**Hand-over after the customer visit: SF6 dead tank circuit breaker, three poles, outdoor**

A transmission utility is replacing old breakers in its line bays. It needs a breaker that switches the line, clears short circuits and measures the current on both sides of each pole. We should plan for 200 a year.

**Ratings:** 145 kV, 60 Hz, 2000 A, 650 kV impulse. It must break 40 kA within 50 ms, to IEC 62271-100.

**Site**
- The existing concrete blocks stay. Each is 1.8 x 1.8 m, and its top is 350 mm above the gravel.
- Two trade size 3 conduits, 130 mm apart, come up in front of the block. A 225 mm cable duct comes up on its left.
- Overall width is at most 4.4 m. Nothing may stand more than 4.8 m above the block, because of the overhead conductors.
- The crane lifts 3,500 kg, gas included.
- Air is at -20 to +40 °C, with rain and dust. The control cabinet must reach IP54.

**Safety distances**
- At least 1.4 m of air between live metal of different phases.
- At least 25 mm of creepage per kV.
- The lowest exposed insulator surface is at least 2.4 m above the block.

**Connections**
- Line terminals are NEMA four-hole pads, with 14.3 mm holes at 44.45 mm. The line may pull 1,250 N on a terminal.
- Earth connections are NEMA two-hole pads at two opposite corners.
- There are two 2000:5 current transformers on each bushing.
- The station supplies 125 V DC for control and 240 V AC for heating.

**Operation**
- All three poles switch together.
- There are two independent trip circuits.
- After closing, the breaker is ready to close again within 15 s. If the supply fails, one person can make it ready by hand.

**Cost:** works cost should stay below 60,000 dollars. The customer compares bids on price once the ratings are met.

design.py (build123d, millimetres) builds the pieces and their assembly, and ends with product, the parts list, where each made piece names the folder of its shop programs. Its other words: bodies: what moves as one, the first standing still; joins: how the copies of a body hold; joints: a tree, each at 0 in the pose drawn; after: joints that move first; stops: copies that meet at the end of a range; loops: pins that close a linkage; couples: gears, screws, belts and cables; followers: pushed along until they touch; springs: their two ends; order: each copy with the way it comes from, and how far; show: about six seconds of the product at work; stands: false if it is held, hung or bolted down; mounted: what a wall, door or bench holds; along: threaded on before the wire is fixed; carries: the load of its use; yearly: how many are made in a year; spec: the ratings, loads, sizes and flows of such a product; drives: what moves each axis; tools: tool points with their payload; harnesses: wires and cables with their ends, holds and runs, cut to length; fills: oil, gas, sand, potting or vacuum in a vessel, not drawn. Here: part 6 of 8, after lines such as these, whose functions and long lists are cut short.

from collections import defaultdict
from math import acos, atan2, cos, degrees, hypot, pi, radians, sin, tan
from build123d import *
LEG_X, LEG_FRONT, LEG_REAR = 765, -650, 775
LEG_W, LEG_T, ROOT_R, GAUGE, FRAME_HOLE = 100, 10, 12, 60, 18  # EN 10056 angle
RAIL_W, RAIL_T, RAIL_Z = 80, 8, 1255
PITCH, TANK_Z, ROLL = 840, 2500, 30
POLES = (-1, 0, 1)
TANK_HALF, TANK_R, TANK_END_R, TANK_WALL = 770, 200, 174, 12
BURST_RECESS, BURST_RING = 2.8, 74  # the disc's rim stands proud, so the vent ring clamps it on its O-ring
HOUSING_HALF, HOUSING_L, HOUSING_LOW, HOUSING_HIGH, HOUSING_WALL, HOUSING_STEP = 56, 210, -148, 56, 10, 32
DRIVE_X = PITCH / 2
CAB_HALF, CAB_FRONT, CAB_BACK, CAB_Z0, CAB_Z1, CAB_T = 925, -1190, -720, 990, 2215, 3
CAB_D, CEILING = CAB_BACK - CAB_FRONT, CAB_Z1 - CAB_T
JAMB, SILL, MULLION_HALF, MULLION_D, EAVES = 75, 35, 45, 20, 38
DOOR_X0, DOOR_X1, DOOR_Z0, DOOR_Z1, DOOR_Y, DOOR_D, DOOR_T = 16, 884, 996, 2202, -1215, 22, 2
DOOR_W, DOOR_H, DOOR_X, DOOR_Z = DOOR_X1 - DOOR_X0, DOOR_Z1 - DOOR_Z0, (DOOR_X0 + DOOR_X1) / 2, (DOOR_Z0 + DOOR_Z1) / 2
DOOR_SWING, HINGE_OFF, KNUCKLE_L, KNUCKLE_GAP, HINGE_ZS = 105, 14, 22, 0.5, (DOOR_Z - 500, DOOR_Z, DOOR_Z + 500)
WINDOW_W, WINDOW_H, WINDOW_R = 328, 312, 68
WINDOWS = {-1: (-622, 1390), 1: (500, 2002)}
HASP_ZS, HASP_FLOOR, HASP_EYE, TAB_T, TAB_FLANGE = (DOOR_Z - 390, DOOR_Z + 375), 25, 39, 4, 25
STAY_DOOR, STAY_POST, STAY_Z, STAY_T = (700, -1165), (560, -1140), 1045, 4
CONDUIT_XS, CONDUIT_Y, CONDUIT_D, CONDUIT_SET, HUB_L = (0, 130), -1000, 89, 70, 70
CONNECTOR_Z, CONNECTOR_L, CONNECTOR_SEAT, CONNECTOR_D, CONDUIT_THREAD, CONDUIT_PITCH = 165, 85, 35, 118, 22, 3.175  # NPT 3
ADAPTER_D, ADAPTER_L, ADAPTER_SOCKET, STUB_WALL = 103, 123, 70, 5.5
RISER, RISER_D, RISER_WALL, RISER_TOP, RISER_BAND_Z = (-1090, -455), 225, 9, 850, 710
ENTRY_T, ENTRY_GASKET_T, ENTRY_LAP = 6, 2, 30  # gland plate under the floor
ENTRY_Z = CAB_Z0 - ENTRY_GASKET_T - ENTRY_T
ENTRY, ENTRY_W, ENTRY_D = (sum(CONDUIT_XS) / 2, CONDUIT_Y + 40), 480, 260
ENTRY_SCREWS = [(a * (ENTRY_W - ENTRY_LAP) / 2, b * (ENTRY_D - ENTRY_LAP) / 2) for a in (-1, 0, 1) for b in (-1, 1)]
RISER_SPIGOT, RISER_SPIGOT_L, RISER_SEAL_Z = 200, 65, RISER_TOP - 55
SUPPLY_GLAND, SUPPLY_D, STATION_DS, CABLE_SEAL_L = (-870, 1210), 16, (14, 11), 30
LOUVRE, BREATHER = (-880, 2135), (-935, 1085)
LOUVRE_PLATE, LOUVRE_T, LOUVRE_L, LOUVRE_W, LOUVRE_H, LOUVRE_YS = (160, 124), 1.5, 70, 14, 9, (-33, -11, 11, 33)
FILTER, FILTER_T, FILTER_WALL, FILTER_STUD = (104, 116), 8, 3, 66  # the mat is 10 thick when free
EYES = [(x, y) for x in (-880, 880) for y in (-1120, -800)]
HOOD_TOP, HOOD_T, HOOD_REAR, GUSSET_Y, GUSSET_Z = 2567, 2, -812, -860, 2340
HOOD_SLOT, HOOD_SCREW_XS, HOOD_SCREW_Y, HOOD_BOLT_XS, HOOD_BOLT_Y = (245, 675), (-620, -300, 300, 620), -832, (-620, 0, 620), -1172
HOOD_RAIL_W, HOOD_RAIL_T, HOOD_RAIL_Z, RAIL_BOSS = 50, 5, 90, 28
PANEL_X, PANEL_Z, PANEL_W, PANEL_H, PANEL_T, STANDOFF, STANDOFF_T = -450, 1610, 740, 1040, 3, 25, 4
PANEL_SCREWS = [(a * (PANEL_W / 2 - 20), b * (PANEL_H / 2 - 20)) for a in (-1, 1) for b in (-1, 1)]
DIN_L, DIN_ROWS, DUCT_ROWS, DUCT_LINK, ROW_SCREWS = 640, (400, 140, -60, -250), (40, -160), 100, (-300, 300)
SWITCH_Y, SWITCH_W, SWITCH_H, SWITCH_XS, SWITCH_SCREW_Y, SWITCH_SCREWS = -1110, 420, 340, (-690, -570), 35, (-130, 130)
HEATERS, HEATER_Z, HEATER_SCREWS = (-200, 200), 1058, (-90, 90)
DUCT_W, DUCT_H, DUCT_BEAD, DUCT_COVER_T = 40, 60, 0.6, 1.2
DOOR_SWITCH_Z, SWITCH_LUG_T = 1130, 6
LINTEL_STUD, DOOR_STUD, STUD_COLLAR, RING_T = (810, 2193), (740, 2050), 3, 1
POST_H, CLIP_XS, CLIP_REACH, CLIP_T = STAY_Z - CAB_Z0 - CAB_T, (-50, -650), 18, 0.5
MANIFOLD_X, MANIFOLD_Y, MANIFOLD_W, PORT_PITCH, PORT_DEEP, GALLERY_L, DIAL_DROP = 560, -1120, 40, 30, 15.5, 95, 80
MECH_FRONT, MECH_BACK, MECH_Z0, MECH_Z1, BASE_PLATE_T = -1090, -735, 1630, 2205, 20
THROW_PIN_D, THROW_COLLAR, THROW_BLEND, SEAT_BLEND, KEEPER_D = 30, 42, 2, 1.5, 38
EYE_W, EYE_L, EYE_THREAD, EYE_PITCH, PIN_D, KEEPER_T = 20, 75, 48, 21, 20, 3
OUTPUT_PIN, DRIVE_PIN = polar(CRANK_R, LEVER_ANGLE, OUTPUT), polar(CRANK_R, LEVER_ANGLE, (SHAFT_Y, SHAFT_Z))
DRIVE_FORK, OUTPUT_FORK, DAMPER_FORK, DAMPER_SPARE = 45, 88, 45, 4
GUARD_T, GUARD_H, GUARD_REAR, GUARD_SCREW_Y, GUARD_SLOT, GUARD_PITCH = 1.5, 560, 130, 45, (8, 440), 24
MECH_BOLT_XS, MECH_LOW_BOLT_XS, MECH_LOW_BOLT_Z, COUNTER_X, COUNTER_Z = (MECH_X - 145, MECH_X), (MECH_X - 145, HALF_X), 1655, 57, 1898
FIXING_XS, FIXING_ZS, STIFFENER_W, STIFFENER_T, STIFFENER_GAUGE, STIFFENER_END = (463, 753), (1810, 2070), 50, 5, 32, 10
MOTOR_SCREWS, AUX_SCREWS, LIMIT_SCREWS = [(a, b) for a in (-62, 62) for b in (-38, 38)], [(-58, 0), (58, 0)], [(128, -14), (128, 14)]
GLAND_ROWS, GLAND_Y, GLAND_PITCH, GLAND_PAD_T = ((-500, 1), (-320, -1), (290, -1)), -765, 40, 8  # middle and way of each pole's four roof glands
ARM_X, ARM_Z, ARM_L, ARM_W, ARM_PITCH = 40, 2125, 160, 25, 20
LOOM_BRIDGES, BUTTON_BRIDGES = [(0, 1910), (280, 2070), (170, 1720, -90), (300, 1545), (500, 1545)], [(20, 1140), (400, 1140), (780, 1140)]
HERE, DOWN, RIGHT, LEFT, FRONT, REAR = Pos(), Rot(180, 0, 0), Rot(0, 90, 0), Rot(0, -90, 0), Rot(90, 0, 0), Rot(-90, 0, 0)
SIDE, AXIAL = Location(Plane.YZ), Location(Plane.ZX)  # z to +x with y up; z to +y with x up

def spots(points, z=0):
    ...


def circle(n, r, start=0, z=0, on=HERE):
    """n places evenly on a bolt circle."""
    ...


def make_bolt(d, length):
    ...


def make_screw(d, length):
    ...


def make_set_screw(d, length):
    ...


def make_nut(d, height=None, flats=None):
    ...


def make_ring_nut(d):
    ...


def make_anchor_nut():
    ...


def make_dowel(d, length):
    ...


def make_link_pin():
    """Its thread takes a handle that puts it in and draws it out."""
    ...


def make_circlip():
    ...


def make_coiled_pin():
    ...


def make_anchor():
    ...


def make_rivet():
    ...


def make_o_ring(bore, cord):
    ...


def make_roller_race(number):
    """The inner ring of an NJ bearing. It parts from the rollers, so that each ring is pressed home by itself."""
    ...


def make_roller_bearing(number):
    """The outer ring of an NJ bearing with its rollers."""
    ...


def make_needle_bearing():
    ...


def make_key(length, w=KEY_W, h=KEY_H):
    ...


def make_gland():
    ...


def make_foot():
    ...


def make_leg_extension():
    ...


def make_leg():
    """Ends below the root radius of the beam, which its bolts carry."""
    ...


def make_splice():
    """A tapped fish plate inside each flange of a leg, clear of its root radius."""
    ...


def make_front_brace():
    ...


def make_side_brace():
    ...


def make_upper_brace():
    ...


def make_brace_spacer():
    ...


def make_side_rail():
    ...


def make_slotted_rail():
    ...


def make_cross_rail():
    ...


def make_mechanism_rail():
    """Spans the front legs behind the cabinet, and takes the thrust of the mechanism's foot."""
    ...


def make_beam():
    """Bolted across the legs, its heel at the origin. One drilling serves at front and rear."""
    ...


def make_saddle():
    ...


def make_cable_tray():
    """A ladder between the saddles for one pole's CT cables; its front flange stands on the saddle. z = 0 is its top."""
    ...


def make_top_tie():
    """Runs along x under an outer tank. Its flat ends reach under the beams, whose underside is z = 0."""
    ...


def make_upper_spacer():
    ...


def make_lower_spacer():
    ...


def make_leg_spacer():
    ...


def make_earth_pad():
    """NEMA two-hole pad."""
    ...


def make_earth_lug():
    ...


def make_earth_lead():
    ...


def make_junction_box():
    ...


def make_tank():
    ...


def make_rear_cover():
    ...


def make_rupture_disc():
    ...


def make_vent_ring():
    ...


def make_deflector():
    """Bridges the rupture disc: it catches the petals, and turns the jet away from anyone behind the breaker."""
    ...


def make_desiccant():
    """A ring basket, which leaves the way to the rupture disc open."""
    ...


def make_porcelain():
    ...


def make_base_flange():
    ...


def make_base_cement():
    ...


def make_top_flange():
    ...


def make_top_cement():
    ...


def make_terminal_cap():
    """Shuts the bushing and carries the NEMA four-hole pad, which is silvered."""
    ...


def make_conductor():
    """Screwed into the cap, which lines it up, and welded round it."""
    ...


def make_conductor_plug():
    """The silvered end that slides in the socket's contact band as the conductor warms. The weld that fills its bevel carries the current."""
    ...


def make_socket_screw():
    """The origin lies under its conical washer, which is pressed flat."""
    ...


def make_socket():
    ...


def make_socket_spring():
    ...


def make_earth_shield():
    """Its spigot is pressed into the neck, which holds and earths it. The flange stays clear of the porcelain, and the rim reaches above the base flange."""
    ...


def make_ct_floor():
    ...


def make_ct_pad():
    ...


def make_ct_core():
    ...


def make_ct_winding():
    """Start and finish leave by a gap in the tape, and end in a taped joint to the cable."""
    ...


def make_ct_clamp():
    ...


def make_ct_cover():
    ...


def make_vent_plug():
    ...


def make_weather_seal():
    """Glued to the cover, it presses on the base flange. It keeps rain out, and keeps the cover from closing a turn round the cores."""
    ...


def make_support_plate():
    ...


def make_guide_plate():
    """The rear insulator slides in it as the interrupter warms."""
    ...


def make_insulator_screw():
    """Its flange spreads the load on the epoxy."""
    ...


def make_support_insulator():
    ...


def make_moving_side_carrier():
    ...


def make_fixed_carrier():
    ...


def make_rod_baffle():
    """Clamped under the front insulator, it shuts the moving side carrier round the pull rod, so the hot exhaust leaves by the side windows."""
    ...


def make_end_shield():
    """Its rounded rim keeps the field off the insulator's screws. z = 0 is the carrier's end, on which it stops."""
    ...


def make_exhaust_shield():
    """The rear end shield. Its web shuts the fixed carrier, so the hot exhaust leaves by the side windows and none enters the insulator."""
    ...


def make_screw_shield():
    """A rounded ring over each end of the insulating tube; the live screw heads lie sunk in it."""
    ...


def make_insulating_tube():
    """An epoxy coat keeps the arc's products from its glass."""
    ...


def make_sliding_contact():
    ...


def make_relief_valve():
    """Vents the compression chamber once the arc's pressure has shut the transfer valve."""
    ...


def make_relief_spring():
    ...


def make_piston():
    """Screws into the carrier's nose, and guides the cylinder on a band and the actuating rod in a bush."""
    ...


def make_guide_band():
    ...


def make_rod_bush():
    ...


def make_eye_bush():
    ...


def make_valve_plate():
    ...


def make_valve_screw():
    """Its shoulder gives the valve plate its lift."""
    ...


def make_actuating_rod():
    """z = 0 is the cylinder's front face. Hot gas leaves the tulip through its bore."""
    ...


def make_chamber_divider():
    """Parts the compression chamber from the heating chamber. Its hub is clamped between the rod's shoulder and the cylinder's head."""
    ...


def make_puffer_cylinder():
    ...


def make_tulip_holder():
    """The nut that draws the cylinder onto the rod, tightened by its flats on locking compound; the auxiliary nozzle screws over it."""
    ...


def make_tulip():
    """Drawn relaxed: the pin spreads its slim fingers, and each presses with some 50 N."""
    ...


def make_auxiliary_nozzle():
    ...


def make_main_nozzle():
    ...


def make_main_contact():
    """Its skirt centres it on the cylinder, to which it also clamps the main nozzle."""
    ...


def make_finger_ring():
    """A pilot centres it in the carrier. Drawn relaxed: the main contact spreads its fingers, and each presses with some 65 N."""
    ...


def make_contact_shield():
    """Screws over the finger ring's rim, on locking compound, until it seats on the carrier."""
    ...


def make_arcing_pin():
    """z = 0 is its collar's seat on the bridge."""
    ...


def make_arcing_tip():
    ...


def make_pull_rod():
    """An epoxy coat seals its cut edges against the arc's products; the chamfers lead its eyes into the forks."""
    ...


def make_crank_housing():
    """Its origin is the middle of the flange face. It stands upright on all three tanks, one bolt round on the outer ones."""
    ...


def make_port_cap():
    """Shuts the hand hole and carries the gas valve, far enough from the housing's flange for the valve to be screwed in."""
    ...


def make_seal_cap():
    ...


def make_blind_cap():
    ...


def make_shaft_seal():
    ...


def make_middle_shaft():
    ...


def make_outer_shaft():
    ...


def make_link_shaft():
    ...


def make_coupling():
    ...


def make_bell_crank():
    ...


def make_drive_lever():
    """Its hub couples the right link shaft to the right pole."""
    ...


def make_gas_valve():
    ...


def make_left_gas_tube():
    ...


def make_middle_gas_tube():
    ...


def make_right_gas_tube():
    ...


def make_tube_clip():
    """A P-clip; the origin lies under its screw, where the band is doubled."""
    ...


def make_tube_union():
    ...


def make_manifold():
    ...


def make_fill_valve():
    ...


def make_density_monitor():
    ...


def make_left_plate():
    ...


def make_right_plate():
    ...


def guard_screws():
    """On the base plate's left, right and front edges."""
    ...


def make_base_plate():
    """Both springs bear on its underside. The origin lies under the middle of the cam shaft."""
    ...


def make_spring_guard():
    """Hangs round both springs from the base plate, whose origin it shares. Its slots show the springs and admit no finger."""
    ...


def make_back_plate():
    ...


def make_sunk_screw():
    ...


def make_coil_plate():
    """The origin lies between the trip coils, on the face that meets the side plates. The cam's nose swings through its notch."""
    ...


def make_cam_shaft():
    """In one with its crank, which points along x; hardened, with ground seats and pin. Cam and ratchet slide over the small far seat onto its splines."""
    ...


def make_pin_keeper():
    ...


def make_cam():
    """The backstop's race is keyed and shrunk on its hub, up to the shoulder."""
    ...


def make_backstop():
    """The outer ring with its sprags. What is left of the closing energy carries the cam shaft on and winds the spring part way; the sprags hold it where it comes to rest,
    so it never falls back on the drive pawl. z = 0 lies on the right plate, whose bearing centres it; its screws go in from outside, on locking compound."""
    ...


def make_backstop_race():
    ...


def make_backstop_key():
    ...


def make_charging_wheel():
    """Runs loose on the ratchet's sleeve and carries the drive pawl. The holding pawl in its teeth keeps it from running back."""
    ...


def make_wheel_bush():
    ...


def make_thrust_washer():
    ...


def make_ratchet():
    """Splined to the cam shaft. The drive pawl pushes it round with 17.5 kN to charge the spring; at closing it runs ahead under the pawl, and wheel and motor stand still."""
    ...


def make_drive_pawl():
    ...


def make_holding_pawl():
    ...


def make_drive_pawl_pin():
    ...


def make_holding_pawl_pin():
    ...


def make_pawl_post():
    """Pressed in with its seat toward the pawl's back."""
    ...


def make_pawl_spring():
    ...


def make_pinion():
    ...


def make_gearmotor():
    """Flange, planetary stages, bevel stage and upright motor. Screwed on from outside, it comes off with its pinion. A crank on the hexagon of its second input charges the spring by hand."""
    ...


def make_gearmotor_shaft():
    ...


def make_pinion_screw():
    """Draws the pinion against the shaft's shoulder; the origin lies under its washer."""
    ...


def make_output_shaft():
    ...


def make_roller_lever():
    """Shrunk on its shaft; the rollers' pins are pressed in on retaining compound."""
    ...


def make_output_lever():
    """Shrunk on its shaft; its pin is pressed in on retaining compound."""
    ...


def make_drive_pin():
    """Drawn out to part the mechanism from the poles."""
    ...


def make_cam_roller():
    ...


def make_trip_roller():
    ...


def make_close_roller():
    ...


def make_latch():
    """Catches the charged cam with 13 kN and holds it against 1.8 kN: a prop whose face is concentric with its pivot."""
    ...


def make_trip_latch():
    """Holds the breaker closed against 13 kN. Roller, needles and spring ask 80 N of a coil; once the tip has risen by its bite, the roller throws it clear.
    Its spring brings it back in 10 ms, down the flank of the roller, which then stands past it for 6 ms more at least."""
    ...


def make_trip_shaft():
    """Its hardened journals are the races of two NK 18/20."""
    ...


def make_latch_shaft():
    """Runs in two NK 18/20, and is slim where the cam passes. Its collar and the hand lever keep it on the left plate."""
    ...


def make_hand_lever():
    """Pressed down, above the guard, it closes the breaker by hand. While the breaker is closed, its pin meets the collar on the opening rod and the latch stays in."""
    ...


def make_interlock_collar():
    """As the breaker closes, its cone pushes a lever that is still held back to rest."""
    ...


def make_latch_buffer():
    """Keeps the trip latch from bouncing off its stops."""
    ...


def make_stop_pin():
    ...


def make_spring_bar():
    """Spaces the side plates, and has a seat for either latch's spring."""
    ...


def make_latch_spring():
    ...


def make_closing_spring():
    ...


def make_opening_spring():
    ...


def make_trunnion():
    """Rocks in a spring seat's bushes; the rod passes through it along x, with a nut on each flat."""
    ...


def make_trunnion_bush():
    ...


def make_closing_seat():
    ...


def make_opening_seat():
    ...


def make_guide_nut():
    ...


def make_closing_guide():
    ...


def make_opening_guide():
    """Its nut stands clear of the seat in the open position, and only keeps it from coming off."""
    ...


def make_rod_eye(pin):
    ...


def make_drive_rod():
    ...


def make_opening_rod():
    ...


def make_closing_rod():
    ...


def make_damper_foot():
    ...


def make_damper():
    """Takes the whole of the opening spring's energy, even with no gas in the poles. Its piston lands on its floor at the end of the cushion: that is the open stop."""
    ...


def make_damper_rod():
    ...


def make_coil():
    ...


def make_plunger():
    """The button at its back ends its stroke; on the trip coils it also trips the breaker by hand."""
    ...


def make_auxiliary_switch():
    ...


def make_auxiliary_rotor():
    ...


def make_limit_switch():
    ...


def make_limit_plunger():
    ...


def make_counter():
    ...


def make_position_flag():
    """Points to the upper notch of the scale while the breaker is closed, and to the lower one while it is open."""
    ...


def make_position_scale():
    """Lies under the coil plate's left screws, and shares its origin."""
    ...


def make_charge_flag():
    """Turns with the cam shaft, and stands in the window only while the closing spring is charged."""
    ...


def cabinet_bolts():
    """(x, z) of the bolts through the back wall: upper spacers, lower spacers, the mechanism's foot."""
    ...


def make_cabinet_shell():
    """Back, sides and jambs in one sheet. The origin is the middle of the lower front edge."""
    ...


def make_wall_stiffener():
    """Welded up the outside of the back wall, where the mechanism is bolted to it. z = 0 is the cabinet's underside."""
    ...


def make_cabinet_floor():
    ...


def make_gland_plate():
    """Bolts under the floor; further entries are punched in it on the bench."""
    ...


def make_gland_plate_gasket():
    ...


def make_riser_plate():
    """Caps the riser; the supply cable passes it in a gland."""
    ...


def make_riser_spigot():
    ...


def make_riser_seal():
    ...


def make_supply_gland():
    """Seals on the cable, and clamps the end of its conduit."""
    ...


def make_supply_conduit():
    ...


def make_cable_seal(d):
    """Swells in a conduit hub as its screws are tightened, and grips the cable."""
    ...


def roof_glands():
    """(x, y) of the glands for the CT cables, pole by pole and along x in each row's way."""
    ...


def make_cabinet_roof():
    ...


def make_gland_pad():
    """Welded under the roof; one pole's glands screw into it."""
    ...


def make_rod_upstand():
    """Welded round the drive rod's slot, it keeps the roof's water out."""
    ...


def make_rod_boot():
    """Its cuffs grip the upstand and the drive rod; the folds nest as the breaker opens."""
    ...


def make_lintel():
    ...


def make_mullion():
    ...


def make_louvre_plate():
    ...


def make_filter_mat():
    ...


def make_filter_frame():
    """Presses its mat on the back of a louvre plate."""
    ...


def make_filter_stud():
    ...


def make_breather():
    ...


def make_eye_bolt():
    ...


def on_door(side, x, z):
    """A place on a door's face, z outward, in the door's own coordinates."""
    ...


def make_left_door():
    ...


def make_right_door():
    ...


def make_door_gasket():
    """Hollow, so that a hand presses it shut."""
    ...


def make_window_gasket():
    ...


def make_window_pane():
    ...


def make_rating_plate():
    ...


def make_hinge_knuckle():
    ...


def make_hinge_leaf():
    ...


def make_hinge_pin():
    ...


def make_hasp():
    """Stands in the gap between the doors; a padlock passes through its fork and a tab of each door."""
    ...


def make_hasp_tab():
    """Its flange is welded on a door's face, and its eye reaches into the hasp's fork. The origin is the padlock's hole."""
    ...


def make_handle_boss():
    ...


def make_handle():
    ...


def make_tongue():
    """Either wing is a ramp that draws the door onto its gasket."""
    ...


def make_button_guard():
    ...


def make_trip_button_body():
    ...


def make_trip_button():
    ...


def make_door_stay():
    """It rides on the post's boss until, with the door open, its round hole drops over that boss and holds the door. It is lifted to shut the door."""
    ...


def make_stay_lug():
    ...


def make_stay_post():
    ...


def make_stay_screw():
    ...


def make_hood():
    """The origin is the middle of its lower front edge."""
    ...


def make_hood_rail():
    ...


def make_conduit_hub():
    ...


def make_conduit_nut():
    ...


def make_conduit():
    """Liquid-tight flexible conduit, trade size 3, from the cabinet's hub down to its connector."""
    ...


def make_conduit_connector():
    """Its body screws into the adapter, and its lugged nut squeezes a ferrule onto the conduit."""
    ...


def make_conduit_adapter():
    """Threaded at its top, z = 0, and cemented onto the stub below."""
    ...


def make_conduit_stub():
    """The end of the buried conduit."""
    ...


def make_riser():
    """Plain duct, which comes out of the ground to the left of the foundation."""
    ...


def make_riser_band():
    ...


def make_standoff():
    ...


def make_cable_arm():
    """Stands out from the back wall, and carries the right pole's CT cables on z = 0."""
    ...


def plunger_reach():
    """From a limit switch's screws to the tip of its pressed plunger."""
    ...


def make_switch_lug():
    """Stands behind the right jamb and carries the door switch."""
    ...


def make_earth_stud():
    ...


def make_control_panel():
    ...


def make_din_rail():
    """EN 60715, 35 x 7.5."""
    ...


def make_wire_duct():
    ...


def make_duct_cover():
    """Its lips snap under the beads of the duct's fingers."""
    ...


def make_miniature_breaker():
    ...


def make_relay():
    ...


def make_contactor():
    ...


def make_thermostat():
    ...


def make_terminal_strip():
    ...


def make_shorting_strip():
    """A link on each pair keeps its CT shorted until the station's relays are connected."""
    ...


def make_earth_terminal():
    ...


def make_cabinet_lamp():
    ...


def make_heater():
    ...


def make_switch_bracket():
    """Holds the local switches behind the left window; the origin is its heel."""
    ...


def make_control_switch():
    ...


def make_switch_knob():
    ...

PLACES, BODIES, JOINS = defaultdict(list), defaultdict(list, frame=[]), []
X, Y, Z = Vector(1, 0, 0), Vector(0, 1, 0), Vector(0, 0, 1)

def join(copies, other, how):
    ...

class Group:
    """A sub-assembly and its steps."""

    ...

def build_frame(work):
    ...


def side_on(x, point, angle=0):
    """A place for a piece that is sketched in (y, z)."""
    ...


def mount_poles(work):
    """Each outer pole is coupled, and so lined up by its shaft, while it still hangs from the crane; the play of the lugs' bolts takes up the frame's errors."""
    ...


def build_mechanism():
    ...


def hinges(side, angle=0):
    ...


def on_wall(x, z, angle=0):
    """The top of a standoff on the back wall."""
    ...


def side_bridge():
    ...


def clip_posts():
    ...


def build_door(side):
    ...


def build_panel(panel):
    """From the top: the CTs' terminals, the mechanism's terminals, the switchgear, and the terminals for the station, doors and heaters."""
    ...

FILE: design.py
def build_cabinet():
    unit, front = Group("cabinet"), lambda z: Pos(0, CAB_FRONT, z)
    flank = lambda s, point: Pos(s * CAB_HALF, *point) * Rot(0, 0, 90 * s) * FRONT
    panel, bracket = on_wall(PANEL_X, PANEL_Z), Pos(CAB_T + STANDOFF - CAB_HALF, SWITCH_Y, WINDOWS[-1][1])
    panel_feet, heater_feet = [panel * p for p in spots(PANEL_SCREWS)], [on_wall(x + u, HEATER_Z) for x in HEATERS for u in HEATER_SCREWS]
    bracket_feet = [bracket * Pos(0, SWITCH_SCREW_Y, z) * RIGHT for z in SWITCH_SCREWS]
    shell = unit.put("Cabinet shell", front(CAB_Z0))
    for places in (panel_feet + heater_feet + [on_wall(*p) for p in LOOM_BRIDGES + BUTTON_BRIDGES], bracket_feet, side_bridge()):
        join(unit.put("Standoff", places, then=[(CAB_Z1 - CAB_Z0) * Z]), shell, "weld")
    door_switch = Pos(CAB_HALF - JAMB, DOOR_Y + DOOR_T + plunger_reach(), DOOR_SWITCH_Z) * SIDE * DOWN
    join(unit.put("Cable arm", Pos(ARM_X, CAB_BACK - CAB_T, ARM_Z), travel=200) + unit.put("Switch lug", door_switch, Y, 200), shell, "weld")
    floor = unit.put("Cabinet floor", front(CAB_Z0), -Z)
    lintel = unit.put("Lintel", front(CEILING))
    join(unit.put("Earth stud", [Pos(s * LINTEL_STUD[0], CAB_FRONT + CAB_T, LINTEL_STUD[1]) * REAR for s in HANDS], then=[60 * Z]), lintel, "weld")
    mullion = unit.put("Mullion", front(CAB_Z0 + SILL), -Y)
    join(floor + lintel, mullion, "weld")
    roof = unit.put("Cabinet roof", front(CEILING))
    join(floor + lintel + roof, shell, "weld")
    join(unit.put("Stay post", [Pos(s * STAY_POST[0], STAY_POST[1], STAY_Z) for s in HANDS]), floor, "weld")
    upstand = unit.put("Rod upstand", Pos(DRIVE_X, DRIVE_PIN[0], CAB_Z1))
    pads = unit.put("Gland pad", spots([(x, GLAND_Y) for x, _ in GLAND_ROWS], CEILING), -Z, then=[-CAB_D * Y])
    join(lintel + upstand + pads + unit.put("Stay post", clip_posts()), roof, "weld")
    for s in HANDS:
        join(unit.put("Hinge leaf", hinges(s, 90), -X) + unit.put("Louvre plate", flank(s, LOUVRE) * Pos(0, 0, -CAB_T), -Z, 120, then=[-60 * Z]), shell, "weld")
    join(unit.put("Wall stiffener", [Pos(x + STIFFENER_GAUGE, CAB_BACK, CAB_Z0) * Rot(0, 0, 90) for x in FIXING_XS], X), shell, "weld")
    vents = [flank(s, LOUVRE) * Pos(0, 0, -CAB_T - LOUVRE_T) * DOWN for s in HANDS]
    for n, vent in enumerate(vents, 1):
        join(unit.put("Filter stud", circle(2, FILTER_STUD, on=vent), travel=120), [f"Louvre plate-{n}"], "weld")
    for vent in vents:
        unit.put("Filter mat", vent, travel=120, then=[-60 * Z])
        unit.put("Filter frame", vent, travel=120, then=[-60 * Z])
        unit.put("Nut M6", circle(2, FILTER_STUD, 0, FILTER_WALL, vent), travel=120)
    unit.put("Breather", flank(1, BREATHER))
    unit.put("Ring nut M40", flank(1, BREATHER) * Pos(0, 0, -CAB_T) * DOWN, travel=120)
    supply = Pos(SUPPLY_GLAND[0], CAB_BACK, SUPPLY_GLAND[1]) * REAR
    unit.put("Supply gland", supply)
    unit.put("Ring nut M32", supply * Pos(0, 0, -CAB_T) * DOWN, then=[100 * X, -CAB_D * Y])
    unit.put("Hasp", [front(z) * FRONT for z in HASP_ZS])
    unit.put("Bolt M8x20", [front(z) * REAR * Pos(0, 0, CAB_T) for z in HASP_ZS], then=[100 * X])
    unit.put("Eye bolt", spots(EYES, CAB_Z1))
    for s in HANDS:
        unit.nuts(12, spots([(x, y) for x, y in EYES if s * x > 0], CAB_Z1), CAB_T, 60, [-100 * s * X])
    unit.put("Gland", spots(roof_glands(), CAB_Z1))

    mechanism, drive_rod = build_mechanism()
    unit.take(mechanism, path=[-35 * Z, -500 * Y])
    unit.bolts(12, 20, [Pos(x, CAB_BACK + STIFFENER_T, z) * REAR for x in FIXING_XS for z in FIXING_ZS])
    base = PLACES["Base plate"][0]
    unit.put("Spring guard", base, -Y, 400)
    for place in guard_screws():
        unit.bolts(6, 12, [base * place * Pos(0, 0, GUARD_T)], then=[-300 * Y])
    unit.take(drive_rod, Z, 100)
    unit.put("Limit switch", door_switch, -X)
    unit.also("Limit plunger", door_switch * Pos(-plunger_reach(), 0, 14) * RIGHT, "door plunger")
    unit.put("Screw M4x30", [door_switch * Pos(0, y, 24) for _, y in LIMIT_SCREWS], travel=32, then=[-60 * Y])
    gas, block_top = Group("gas manifold"), Pos(MANIFOLD_X, MANIFOLD_Y, CEILING)
    gas.put("Manifold", block_top)
    gas.put("Fill valve", block_top * Pos(-60, 0, -MANIFOLD_W / 2) * LEFT)
    gas.put("Density monitor", block_top * Pos(0, 0, -MANIFOLD_W), -Z)
    unit.take(gas, path=[170 * X, -40 * Z, -150 * Y])
    unit.put("Tube union", [Pos(MANIFOLD_X + k * PORT_PITCH, MANIFOLD_Y, CAB_Z1) for k in POLES])
    unit.take(build_panel(panel), -Y, 500)
    unit.put("Heater", [on_wall(x, HEATER_Z) for x in HEATERS], travel=500)
    unit.bolts(8, 16, [p * Pos(0, 0, PANEL_T) for p in panel_feet + heater_feet])
    local = Group("local switches")
    local.put("Switch bracket", bracket)
    for name, x in zip(KNOBS, SWITCH_XS):
        place = Pos(x, SWITCH_Y, WINDOWS[-1][1]) * FRONT
        local.put("Control switch", place, travel=70)
        local.also("Switch knob", place, name)
        local.put("Ring nut M22", place * Pos(0, 0, -PANEL_T) * DOWN)
    unit.take(local, path=[100 * X, -200 * Y])
    unit.put("Bolt M8x16", [p * Pos(0, 0, PANEL_T) for p in bracket_feet], travel=SWITCH_W + 30)
    return unit


def fit_entries(work):
    """The station's pipes go on at the site, once the cabinet hangs."""
    ducts, cap, entry, riser = Group("conduit entry"), Group("riser cap"), Pos(*ENTRY, ENTRY_Z), Pos(*RISER, RISER_TOP)
    mouths = [Pos(x, CONDUIT_Y, ENTRY_Z) for x in CONDUIT_XS]
    join(ducts.put("Gland plate", entry), ducts.put("Gland plate gasket", entry * Pos(0, 0, ENTRY_T)), "glue")
    hubs = ducts.put("Conduit hub", mouths, -Z)
    ducts.put("Conduit nut", [p * Pos(0, 0, ENTRY_T) for p in mouths])
    for hub, mouth, d in zip(hubs, mouths, STATION_DS):
        join(ducts.put(f"Cable seal {d}", mouth * Pos(0, 0, -10)), [hub], "press")
    work.take(ducts, -Z)
    work.bolts(6, 12, [Pos(*ENTRY) * p for p in spots(ENTRY_SCREWS, CAB_Z0 + CAB_T)], then=[100 * Z, -CAB_D * Y])
    for hub, x in zip(hubs, CONDUIT_XS):
        conduit, foot = work.put("Conduit", Pos(x, CONDUIT_Y, 0), -Z), Pos(x - CONDUIT_SET, CONDUIT_Y)
        join(conduit, [hub], "clamp")
        join(conduit, work.put("Conduit connector", foot * Pos(0, 0, CONNECTOR_Z), -Z), "clamp")
        adapter = work.put("Conduit adapter", foot * Pos(0, 0, CONNECTOR_Z), -Z)
        join(work.put("Conduit stub", foot, -Z, ADAPTER_L), adapter, "glue")
    feed = work.put("Supply conduit", riser * Pos(0, 0, ENTRY_T), Y, 30, then=[-200 * X])
    plate, spigot = cap.put("Riser plate", riser), cap.put("Riser spigot", riser * DOWN)
    join(spigot, plate, "weld")
    seal = cap.put("Riser seal", Pos(*RISER, RISER_SEAL_Z), -Z)
    join(seal, spigot, "glue")
    join(["Supply gland-1"] + cap.put("Supply gland", riser * Pos(0, 0, ENTRY_T)), feed, "clamp")
    work.take(cap, -Z)
    duct = work.put("Riser", Pos(*RISER), -Z, 80)
    join(duct, seal, "press")
    join(work.put("Riser band", Pos(*RISER, RISER_BAND_Z), -Z, RISER_TOP), duct, "clamp")


def behind_door(work, name, place, body):
    """A small piece that goes on once its door hangs; the window is still unglazed."""
    free = (place * Pos(0, 0, 40)).position
    x, z = WINDOWS[1 if free.X > 0 else -1]
    work.put(name, place, travel=40, body=body, then=[(z - WINDOW_H / 4 - free.Z) * Z, (CAB_FRONT - 4 - free.Y) * Y, (x - free.X) * X, -100 * Y])


def mount_cabinet(work):
    upper, lower, foot = cabinet_bolts()
    for name, holes, y in (("Upper spacer", upper, LEG_FRONT), ("Lower spacer", lower, LEG_FRONT + LEG_T + RAIL_T)):
        work.put("Bolt M16x110", [Pos(x, y, z) * REAR for x, z in holes], travel=300)
        work.put(name, [Pos(x, CAB_BACK, z) * REAR for x, z in holes], -Z, 110)
    work.put("Bolt M16x130", [Pos(x, LEG_FRONT + 2 * LEG_T, z) * REAR for x, z in foot], travel=300)
    for name, (x, z) in zip(("Lower spacer", "Leg spacer"), foot):
        work.put(name, Pos(x, CAB_BACK, z) * REAR, -Z, 130)
    work.take(build_cabinet(), -Y, 400)
    for s, (x, z) in zip(HANDS, foot):
        work.put("Nut M16", Pos(x, MECH_BACK, z) * FRONT, travel=28, then=[*[-8 * Z] * (s < 0), (125 * s - 15) * X, -CAB_D * Y])
    for holes, aside in ((upper, [-190 * X]), (lower[:1], [-40 * Y, -80 * Z, -CAB_D * Y]), (lower[1:], [-400 * X, -CAB_D * Y])):
        work.put("Nut M16", [Pos(x, MECH_BACK if x in MECH_BOLT_XS else CAB_BACK - CAB_T, z) * FRONT for x, z in holes], travel=80, then=aside)
    join(work.put("Drive pin", side_on(DRIVE_X - DRIVE_FORK / 2, DRIVE_PIN), -Z, body="pole shaft"), ["Drive lever-1"], "press")
    work.keeper(side_on(DRIVE_X + DRIVE_FORK / 2, DRIVE_PIN), "pole shaft")
    fit_entries(work)
    for k, name in ((0, "Middle gas tube"), (-1, "Left gas tube"), (1, "Right gas tube")):
        line = Group("left gas line") if k < 0 else work
        tube = line.put(name, Pos(MANIFOLD_X + k * PORT_PITCH, MANIFOLD_Y, CAB_Z1), travel=20)
        join([f"Gas valve-{k + 2}", f"Tube union-{k + 2}"], tube, "crimp")  # their ferrules bite the tube
        if k < 0:
            join(line.put("Tube clip", clip_posts(), in_place="opened"), tube, "clamp")
            work.take(line, path=[20 * Z, -40 * Y, 400 * Z])
            work.bolts(6, 12, [p * Pos(0, 0, 2 * CLIP_T) for p in clip_posts()])
    for n, duct in enumerate(PLACES["Wire duct"], 1):
        join(work.put("Duct cover", duct * Pos(0, 0, DUCT_H), travel=120, then=[(DUCT_ROWS[0] - DUCT_ROWS[n - 1] + 20) * Z, -CAB_D * Y]), [f"Wire duct-{n}"], "snap")
    rail_y = -TANK_HALF - HOUSING_STEP
    work.put("Hood rail", Pos(0, rail_y, HOOD_TOP - HOOD_T - HOOD_RAIL_T), -Y, 400)
    work.bolts(10, 25, [Pos(k * PITCH, rail_y - HOOD_RAIL_T, TANK_Z + HOOD_RAIL_Z) * FRONT for k in POLES])
    work.put("Hood", Pos(0, CAB_FRONT, CAB_Z1), -Y, 420)
    work.bolts(8, 12, [Pos(x, HOOD_SCREW_Y, HOOD_TOP) for x in HOOD_SCREW_XS])
    heads = [Pos(x, HOOD_BOLT_Y, CEILING) * DOWN for x in HOOD_BOLT_XS]
    work.put("Bolt M8x16", heads)
    work.nuts(8, heads, CAB_T + HOOD_T, 14)
    for s, hand in HANDS.items():
        pivot, post = Pos(s * STAY_DOOR[0], STAY_DOOR[1], STAY_Z), Pos(s * STAY_POST[0], STAY_POST[1], STAY_Z)
        run = post.position - pivot.position
        work.put("Door stay", pivot * Rot(0, 0, degrees(atan2(run.Y, run.X))), travel=10, body=f"{hand} stay")
        work.put("Stay screw", post, travel=15)
        hooked = {"at": (s * MULLION_HALF, CAB_FRONT + MULLION_D, DOOR_Z), "axis": -s * Z, "angle": 3}  # the tongue goes behind the mullion first
        work.take(build_door(s), turn=hooked, path=[25 * s * X, -100 * Y])
        for place in hinges(s):
            pin = work.put("Hinge pin", place * Pos(0, 0, 1.5 * KNUCKLE_L + KNUCKLE_GAP), travel=70)
            join(pin, [f"Hinge leaf-{len(PLACES['Hinge pin'])}"], "rests")
        behind_door(work, "Stay screw", pivot, f"{hand} door")
    for stud, body in zip(PLACES["Earth stud"], ("frame", "frame", "left door", "right door")):
        behind_door(work, "Nut M6", stud * Pos(0, 0, STUD_COLLAR + RING_T), body)
    windows = [Pos(s * DOOR_X, DOOR_Y, DOOR_Z) * on_door(s, *WINDOWS[s]) for s in HANDS]
    for window, hand in zip(windows, HANDS.values()):
        work.put("Window gasket", window, body=f"{hand} door")
        work.put("Window pane", window * Pos(0, 0, -3), body=f"{hand} door")


HANDS, KNOBS = {-1: "left", 1: "right"}, ("control switch", "local switch")
BREAKER = Group("breaker")
build_frame(BREAKER)
mount_poles(BREAKER)
mount_cabinet(BREAKER)


def copies(name, piece):
    return [place * piece for place in PLACES[name]]


if __name__ == "__main__":
    assembly = Compound(children=[
        *copies("Foot", make_foot()),  # Foot
        *copies("Leg extension", make_leg_extension()),  # Leg extension
        *copies("Earth pad", make_earth_pad()),  # Earth pad
        *copies("Splice", make_splice()),  # Splice
        *copies("Leg", make_leg()),  # Leg
        *copies("Bolt M16x45", make_bolt(16, 45)),  # Bolt M16x45
        *copies("Bolt M16x35", make_bolt(16, 35)),  # Bolt M16x35
        *copies("Nut M16", make_nut(16)),  # Nut M16
        *copies("Slotted rail", make_slotted_rail()),  # Slotted rail
        *copies("Side rail", make_side_rail()),  # Side rail
        *copies("Side brace", make_side_brace()),  # Side brace
        *copies("Brace spacer", make_brace_spacer()),  # Brace spacer
        *copies("Upper brace", make_upper_brace()),  # Upper brace
        *copies("Front brace", make_front_brace()),  # Front brace
        *copies("Cross rail", make_cross_rail()),  # Cross rail
        *copies("Mechanism rail", make_mechanism_rail()),  # Mechanism rail
        *copies("Junction box", make_junction_box()),  # Junction box
        *copies("Bolt M8x20", make_bolt(8, 20)),  # Bolt M8x20
        *copies("Beam", make_beam()),  # Beam
        *copies("Saddle", make_saddle()),  # Saddle
        *copies("Top tie", make_top_tie()),  # Top tie
        *copies("Cable tray", make_cable_tray()),  # Cable tray
        *copies("Bolt M8x12", make_bolt(8, 12)),  # Bolt M8x12

        *copies("Anchor", make_anchor()),  # Anchor
        *copies("Anchor nut", make_anchor_nut()),  # Anchor nut
        *copies("Earth lug", make_earth_lug()),  # Earth lug
        *copies("Earth lead", make_earth_lead()),  # Earth lead
        *copies("Bolt M12x45", make_bolt(12, 45)),  # Bolt M12x45
        *copies("Nut M12", make_nut(12)),  # Nut M12
        *copies("Tank", make_tank()),  # Tank
        *copies("Actuating rod", make_actuating_rod()),  # Actuating rod
        *copies("Chamber divider", make_chamber_divider()),  # Chamber divider
        *copies("Valve plate", make_valve_plate()),  # Valve plate
        *copies("Valve screw", make_valve_screw()),  # Valve screw
        *copies("Puffer cylinder", make_puffer_cylinder()),  # Puffer cylinder
        *copies("Tulip holder", make_tulip_holder()),  # Tulip holder
        *copies("Tulip", make_tulip()),  # Tulip
        *copies("Auxiliary nozzle", make_auxiliary_nozzle()),  # Auxiliary nozzle
        *copies("Main nozzle", make_main_nozzle()),  # Main nozzle
        *copies("Main contact", make_main_contact()),  # Main contact
        *copies("Screw M6x25", make_screw(6, 25)),  # Screw M6x25
        *copies("Pull rod", make_pull_rod()),  # Pull rod
        *copies("Eye bush", make_eye_bush()),  # Eye bush
        *copies("Link pin", make_link_pin()),  # Link pin
        *copies("Circlip", make_circlip()),  # Circlip
        *copies("Rod baffle", make_rod_baffle()),  # Rod baffle
        *copies("Fixed carrier", make_fixed_carrier()),  # Fixed carrier
        *copies("Arcing pin", make_arcing_pin()),  # Arcing pin
        *copies("Arcing tip", make_arcing_tip()),  # Arcing tip
        *copies("Finger ring", make_finger_ring()),  # Finger ring
        *copies("Screw M6x20", make_screw(6, 20)),  # Screw M6x20
        *copies("Contact shield", make_contact_shield()),  # Contact shield
        *copies("Moving side carrier", make_moving_side_carrier()),  # Moving side carrier
        *copies("Sliding contact", make_sliding_contact()),  # Sliding contact
        *copies("Relief spring", make_relief_spring()),  # Relief spring
        *copies("Relief valve", make_relief_valve()),  # Relief valve
        *copies("Piston", make_piston()),  # Piston
        *copies("Rod bush", make_rod_bush()),  # Rod bush
        *copies("Guide band", make_guide_band()),  # Guide band
        *copies("Insulating tube", make_insulating_tube()),  # Insulating tube
        *copies("Screw shield", make_screw_shield()),  # Screw shield
        *copies("Screw M8x25", make_screw(8, 25)),  # Screw M8x25
        *copies("Support insulator", make_support_insulator()),  # Support insulator
        *copies("Insulator screw", make_insulator_screw()),  # Insulator screw
        *copies("End shield", make_end_shield()),  # End shield
        *copies("Exhaust shield", make_exhaust_shield()),  # Exhaust shield
        *copies("Support plate", make_support_plate()),  # Support plate
        *copies("Guide plate", make_guide_plate()),  # Guide plate
        *copies("Screw M10x25", make_screw(10, 25)),  # Screw M10x25
        *copies("O-ring 296x5", make_o_ring(296, 5)),  # O-ring 296x5
        *copies("Rear cover", make_rear_cover()),  # Rear cover
        *copies("O-ring 74x5", make_o_ring(BURST_RING, 5)),  # O-ring 74x5
        *copies("Rupture disc", make_rupture_disc()),  # Rupture disc
        *copies("Vent ring", make_vent_ring()),  # Vent ring
        *copies("Deflector", make_deflector()),  # Deflector
        *copies("Desiccant", make_desiccant()),  # Desiccant
        *copies("Screw M6x12", make_screw(6, 12)),  # Screw M6x12
        *copies("Crank housing", make_crank_housing()),  # Crank housing
        *copies("Bell crank", make_bell_crank()),  # Bell crank
        *copies("Outer shaft", make_outer_shaft()),  # Outer shaft
        *copies("Coiled pin", make_coiled_pin()),  # Coiled pin
        *copies("Pole roller bearing", make_roller_bearing("NJ1008")),  # Pole roller bearing
        *copies("Pole roller race", make_roller_race("NJ1008")),  # Pole roller race
        *copies("Blind cap", make_blind_cap()),  # Blind cap
        *copies("O-ring 63x3", make_o_ring(63, 3)),  # O-ring 63x3
        *copies("Seal cap", make_seal_cap()),  # Seal cap
        *copies("Shaft seal", make_shaft_seal()),  # Shaft seal
        *copies("Port cap", make_port_cap()),  # Port cap
        *copies("Gas valve", make_gas_valve()),  # Gas valve
        *copies("Socket", make_socket()),  # Socket
        *copies("Socket spring", make_socket_spring()),  # Socket spring
        *copies("Socket screw", make_socket_screw()),  # Socket screw
        *copies("CT floor", make_ct_floor()),  # CT floor
        *copies("Bolt M10x25", make_bolt(10, 25)),  # Bolt M10x25
        *copies("Gland", make_gland()),  # Gland
        *copies("CT core", make_ct_core()),  # CT core
        *copies("CT winding", make_ct_winding()),  # CT winding
        *copies("CT pad", make_ct_pad()),  # CT pad
        *copies("CT clamp", make_ct_clamp()),  # CT clamp
        *copies("Bolt M8x200", make_bolt(8, 200)),  # Bolt M8x200
        *copies("Earth shield", make_earth_shield()),  # Earth shield
        *copies("O-ring 210x5", make_o_ring(210, 5)),  # O-ring 210x5
        *copies("Porcelain", make_porcelain()),  # Porcelain
        *copies("Base flange", make_base_flange()),  # Base flange
        *copies("Base cement", make_base_cement()),  # Base cement
        *copies("Top flange", make_top_flange()),  # Top flange
        *copies("Top cement", make_top_cement()),  # Top cement
        *copies("Bolt M12x50", make_bolt(12, 50)),  # Bolt M12x50
        *copies("O-ring 123x5", make_o_ring(123, 5)),  # O-ring 123x5
        *copies("Terminal cap", make_terminal_cap()),  # Terminal cap
        *copies("Conductor", make_conductor()),  # Conductor
        *copies("Conductor plug", make_conductor_plug()),  # Conductor plug
        *copies("Screw M10x40", make_screw(10, 40)),  # Screw M10x40
        *copies("CT cover", make_ct_cover()),  # CT cover
        *copies("Vent plug", make_vent_plug()),  # Vent plug
        *copies("Weather seal", make_weather_seal()),  # Weather seal
        *copies("Middle shaft", make_middle_shaft()),  # Middle shaft
        *copies("Coupling", make_coupling()),  # Coupling
        *copies("Link shaft", make_link_shaft()),  # Link shaft
        *copies("Drive lever", make_drive_lever()),  # Drive lever
        *copies("Bolt M16x110", make_bolt(16, 110)),  # Bolt M16x110
        *copies("Upper spacer", make_upper_spacer()),  # Upper spacer
        *copies("Lower spacer", make_lower_spacer()),  # Lower spacer
        *copies("Bolt M16x130", make_bolt(16, 130)),  # Bolt M16x130
        *copies("Leg spacer", make_leg_spacer()),  # Leg spacer
        *copies("Cabinet shell", make_cabinet_shell()),  # Cabinet shell
        *copies("Standoff", make_standoff()),  # Standoff
        *copies("Cable arm", make_cable_arm()),  # Cable arm
        *copies("Switch lug", make_switch_lug()),  # Switch lug
        *copies("Cabinet floor", make_cabinet_floor()),  # Cabinet floor
        *copies("Lintel", make_lintel()),  # Lintel
        *copies("Earth stud", make_earth_stud()),  # Earth stud
        *copies("Mullion", make_mullion()),  # Mullion
        *copies("Cabinet roof", make_cabinet_roof()),  # Cabinet roof
        *copies("Stay post", make_stay_post()),  # Stay post
        *copies("Rod upstand", make_rod_upstand()),  # Rod upstand
        *copies("Gland pad", make_gland_pad()),  # Gland pad
        *copies("Hinge leaf", make_hinge_leaf()),  # Hinge leaf
        *copies("Louvre plate", make_louvre_plate()),  # Louvre plate
        *copies("Wall stiffener", make_wall_stiffener()),  # Wall stiffener
        *copies("Bolt M12x20", make_bolt(12, 20)),  # Bolt M12x20
        *copies("Filter stud", make_filter_stud()),  # Filter stud
        *copies("Filter mat", make_filter_mat()),  # Filter mat
        *copies("Filter frame", make_filter_frame()),  # Filter frame
        *copies("Breather", make_breather()),  # Breather
        *copies("Ring nut M40", make_ring_nut(40)),  # Ring nut M40
        *copies("Ring nut M32", make_ring_nut(32)),  # Ring nut M32
        *copies("Hasp", make_hasp()),  # Hasp
        *copies("Eye bolt", make_eye_bolt()),  # Eye bolt
        *copies("Right plate", make_right_plate()),  # Right plate
        *copies("Roller bearing", make_roller_bearing("NJ308")),  # Roller bearing
        *copies("Small roller bearing", make_roller_bearing("NJ406")),  # Small roller bearing
        *copies("Needle bearing", make_needle_bearing()),  # Needle bearing
        *copies("Roller race", make_roller_race("NJ308")),  # Roller race
        *copies("Small roller race", make_roller_race("NJ406")),  # Small roller race
        *copies("Cam shaft", make_cam_shaft()),  # Cam shaft
        *copies("Key 12x8x110", make_key(110)),  # Key 12x8x110
        *copies("Cam", make_cam()),  # Cam
        *copies("Backstop", make_backstop()),  # Backstop
        *copies("Backstop race", make_backstop_race()),  # Backstop race
        *copies("Backstop key", make_backstop_key()),  # Backstop key
        *copies("Close roller", make_close_roller()),  # Close roller
        *copies("Output shaft", make_output_shaft()),  # Output shaft
        *copies("Roller lever", make_roller_lever()),  # Roller lever
        *copies("Cam roller", make_cam_roller()),  # Cam roller
        *copies("Dowel 20x50", make_dowel(20, 50)),  # Dowel 20x50
        *copies("Trip roller", make_trip_roller()),  # Trip roller
        *copies("Trip latch", make_trip_latch()),  # Trip latch
        *copies("Trip shaft", make_trip_shaft()),  # Trip shaft
        *copies("Dowel 8x70", make_dowel(8, 70)),  # Dowel 8x70
        *copies("Latch spring", make_latch_spring()),  # Latch spring
        *copies("Spring bar", make_spring_bar()),  # Spring bar
        *copies("Screw M8x40", make_screw(8, 40)),  # Screw M8x40
        *copies("Latch", make_latch()),  # Latch
        *copies("Latch shaft", make_latch_shaft()),  # Latch shaft
        *copies("Charging wheel", make_charging_wheel()),  # Charging wheel
        *copies("Ratchet", make_ratchet()),  # Ratchet
        *copies("Wheel bush", make_wheel_bush()),  # Wheel bush
        *copies("Thrust washer", make_thrust_washer()),  # Thrust washer
        *copies("Pawl post", make_pawl_post()),  # Pawl post
        *copies("Pawl spring", make_pawl_spring()),  # Pawl spring
        *copies("Drive pawl", make_drive_pawl()),  # Drive pawl
        *copies("Drive pawl pin", make_drive_pawl_pin()),  # Drive pawl pin
        *copies("Holding pawl", make_holding_pawl()),  # Holding pawl
        *copies("Holding pawl pin", make_holding_pawl_pin()),  # Holding pawl pin
        *copies("Left plate", make_left_plate()),  # Left plate
        *copies("Gearmotor", make_gearmotor()),  # Gearmotor
        *copies("Gearmotor shaft", make_gearmotor_shaft()),  # Gearmotor shaft
        *copies("Screw M8x30", make_screw(8, 30)),  # Screw M8x30
        *copies("Pinion", make_pinion()),  # Pinion
        *copies("Pinion screw", make_pinion_screw()),  # Pinion screw
        *copies("Latch buffer", make_latch_buffer()),  # Latch buffer
        *copies("Stop pin", make_stop_pin()),  # Stop pin
        *copies("Hand lever", make_hand_lever()),  # Hand lever
        *copies("Dowel 10x40", make_dowel(10, 40)),  # Dowel 10x40
        *copies("Charge flag", make_charge_flag()),  # Charge flag
        *copies("Screw M5x12", make_screw(5, 12)),  # Screw M5x12
        *copies("Base plate", make_base_plate()),  # Base plate
        *copies("Coil", make_coil()),  # Coil
        *copies("Plunger", make_plunger()),  # Plunger
        *copies("Screw M5x30", make_screw(5, 30)),  # Screw M5x30
        *copies("Damper foot", make_damper_foot()),  # Damper foot
        *copies("Back plate", make_back_plate()),  # Back plate
        *copies("Sunk screw M12x30", make_sunk_screw()),  # Sunk screw M12x30
        *copies("Coil plate", make_coil_plate()),  # Coil plate
        *copies("Screw M5x25", make_screw(5, 25)),  # Screw M5x25
        *copies("Counter", make_counter()),  # Counter
        *copies("Position scale", make_position_scale()),  # Position scale
        *copies("Auxiliary switch", make_auxiliary_switch()),  # Auxiliary switch
        *copies("Auxiliary rotor", make_auxiliary_rotor()),  # Auxiliary rotor
        *copies("Screw M6x16", make_screw(6, 16)),  # Screw M6x16
        *copies("Limit switch", make_limit_switch()),  # Limit switch
        *copies("Limit plunger", make_limit_plunger()),  # Limit plunger
        *copies("Screw M4x30", make_screw(4, 30)),  # Screw M4x30
        *copies("Key 12x8x80", make_key(80)),  # Key 12x8x80
        *copies("Output lever", make_output_lever()),  # Output lever
        *copies("Damper", make_damper()),  # Damper
        *copies("Damper rod", make_damper_rod()),  # Damper rod
        *copies("Dowel 20x45", make_dowel(20, 45)),  # Dowel 20x45
        *copies("Drive rod", make_drive_rod()),  # Drive rod
        *copies("Rod boot", make_rod_boot()),  # Rod boot
        *copies("Rod eye", make_rod_eye(PIN_D)),  # Rod eye
        *copies("Crank eye", make_rod_eye(THROW_PIN_D)),  # Crank eye
        *copies("Trunnion", make_trunnion()),  # Trunnion
        *copies("Trunnion bush", make_trunnion_bush()),  # Trunnion bush
        *copies("Opening rod", make_opening_rod()),  # Opening rod
        *copies("Interlock collar", make_interlock_collar()),  # Interlock collar
        *copies("Set screw M6x8", make_set_screw(6, 8)),  # Set screw M6x8
        *copies("Closing rod", make_closing_rod()),  # Closing rod
        *copies("Dowel 20x90", make_dowel(20, 90)),  # Dowel 20x90
        *copies("Pin keeper", make_pin_keeper()),  # Pin keeper
        *copies("Bolt M8x16", make_bolt(8, 16)),  # Bolt M8x16
        *copies("Opening seat", make_opening_seat()),  # Opening seat
        *copies("Opening spring", make_opening_spring()),  # Opening spring
        *copies("Opening guide", make_opening_guide()),  # Opening guide
        *copies("Guide nut", make_guide_nut()),  # Guide nut
        *copies("Closing seat", make_closing_seat()),  # Closing seat
        *copies("Closing spring", make_closing_spring()),  # Closing spring
        *copies("Closing guide", make_closing_guide()),  # Closing guide
        *copies("Position flag", make_position_flag()),  # Position flag
        *copies("Spring guard", make_spring_guard()),  # Spring guard
        *copies("Bolt M6x12", make_bolt(6, 12)),  # Bolt M6x12
        *copies("Manifold", make_manifold()),  # Manifold
        *copies("Fill valve", make_fill_valve()),  # Fill valve
        *copies("Density monitor", make_density_monitor()),  # Density monitor
        *copies("Tube union", make_tube_union()),  # Tube union
        *copies("Control panel", make_control_panel()),  # Control panel
        *copies("Wire duct", make_wire_duct()),  # Wire duct
        *copies("DIN rail", make_din_rail()),  # DIN rail
        *copies("Cabinet lamp", make_cabinet_lamp()),  # Cabinet lamp
        *copies("Shorting strip", make_shorting_strip()),  # Shorting strip
        *copies("Miniature breaker", make_miniature_breaker()),  # Miniature breaker
        *copies("Contactor", make_contactor()),  # Contactor
        *copies("Thermostat", make_thermostat()),  # Thermostat
        *copies("Relay", make_relay()),  # Relay
        *copies("Terminal strip", make_terminal_strip()),  # Terminal strip
        *copies("Earth terminal", make_earth_terminal()),  # Earth terminal
        *copies("Heater", make_heater()),  # Heater
        *copies("Switch bracket", make_switch_bracket()),  # Switch bracket
        *copies("Control switch", make_control_switch()),  # Control switch
        *copies("Switch knob", make_switch_knob()),  # Switch knob
        *copies("Ring nut M22", make_ring_nut(22)),  # Ring nut M22
        *copies("Drive pin", make_drive_pin()),  # Drive pin
        *copies("Gland plate", make_gland_plate()),  # Gland plate
        *copies("Gland plate gasket", make_gland_plate_gasket()),  # Gland plate gasket
        *copies("Conduit hub", make_conduit_hub()),  # Conduit hub
        *copies("Conduit nut", make_conduit_nut()),  # Conduit nut
        *copies("Cable seal 11", make_cable_seal(11)),  # Cable seal 11
        *copies("Cable seal 14", make_cable_seal(14)),  # Cable seal 14
        *copies("Riser plate", make_riser_plate()),  # Riser plate
        *copies("Riser spigot", make_riser_spigot()),  # Riser spigot
        *copies("Riser seal", make_riser_seal()),  # Riser seal
        *copies("Supply gland", make_supply_gland()),  # Supply gland
        *copies("Conduit", make_conduit()),  # Conduit
        *copies("Conduit connector", make_conduit_connector()),  # Conduit connector
        *copies("Conduit adapter", make_conduit_adapter()),  # Conduit adapter
        *copies("Conduit stub", make_conduit_stub()),  # Conduit stub
        *copies("Supply conduit", make_supply_conduit()),  # Supply conduit
        *copies("Riser", make_riser()),  # Riser
        *copies("Riser band", make_riser_band()),  # Riser band
        *copies("Middle gas tube", make_middle_gas_tube()),  # Middle gas tube
        *copies("Left gas tube", make_left_gas_tube()),  # Left gas tube
        *copies("Tube clip", make_tube_clip()),  # Tube clip
        *copies("Right gas tube", make_right_gas_tube()),  # Right gas tube
        *copies("Duct cover", make_duct_cover()),  # Duct cover
        *copies("Hood rail", make_hood_rail()),  # Hood rail
        *copies("Hood", make_hood()),  # Hood
        *copies("Nut M8", make_nut(8)),  # Nut M8
        *copies("Door stay", make_door_stay()),  # Door stay
        *copies("Stay screw", make_stay_screw()),  # Stay screw
        *copies("Left door", make_left_door()),  # Left door
        *copies("Hinge knuckle", make_hinge_knuckle()),  # Hinge knuckle
        *copies("Stay lug", make_stay_lug()),  # Stay lug
        *copies("Hasp tab", make_hasp_tab()),  # Hasp tab
        *copies("Door gasket", make_door_gasket()),  # Door gasket
        *copies("Handle boss", make_handle_boss()),  # Handle boss
        *copies("Handle", make_handle()),  # Handle
        *copies("Tongue", make_tongue()),  # Tongue
        *copies("Hinge pin", make_hinge_pin()),  # Hinge pin
        *copies("Right door", make_right_door()),  # Right door
        *copies("Button guard", make_button_guard()),  # Button guard
        *copies("Trip button body", make_trip_button_body()),  # Trip button body
        *copies("Trip button", make_trip_button()),  # Trip button
        *copies("Rating plate", make_rating_plate()),  # Rating plate
        *copies("Rivet", make_rivet()),  # Rivet
        *copies("Nut M6", make_nut(6)),  # Nut M6
        *copies("Window gasket", make_window_gasket()),  # Window gasket
        *copies("Window pane", make_window_pane()),  # Window pane
    ])


# ---------------------------------------------------------------- product


def made(material, finish, *names, **more):
    return {name: {"folder": name.lower().replace(" ", "_"), "material": material, "finish": finish, **more} for name in names}


def bought(what, material, finish, **more):
    return {"bought": what, "material": material, "finish": finish, **more}


def thread(male, d, pitch, z0, z1, on=HERE):
    return {"male": male, "d": d, "pitch": pitch, "from": (on * Pos(0, 0, z0)).position, "to": (on * Pos(0, 0, z1)).position}


def every(name):
    return [f"{name}-{k + 1}" for k in range(len(PLACES[name]))]


def hinge(moves, on, at, axis=X, **more):
    return {"name": moves, "type": "hinge", "on": on, "moves": moves, "at": at, "axis": axis, **more}


def slide(moves, on, at, axis, **more):
    return {"name": moves, "type": "slide", "on": on, "moves": moves, "at": at, "axis": axis, **more}


def spring_ends(name, k, length, bodies):
    place = PLACES[name][k]
    return {"copy": f"{name}-{k + 1}", "from": [bodies[0], place.position], "to": [bodies[1], (place * Pos(0, 0, length)).position]}


WIRED_AFTER, POSITION_NETS = "Middle gas tube-1", ("52a 1", "52a 2", "52b 1", "52b 2")  # 52a is made while the breaker is closed, 52b while it is open
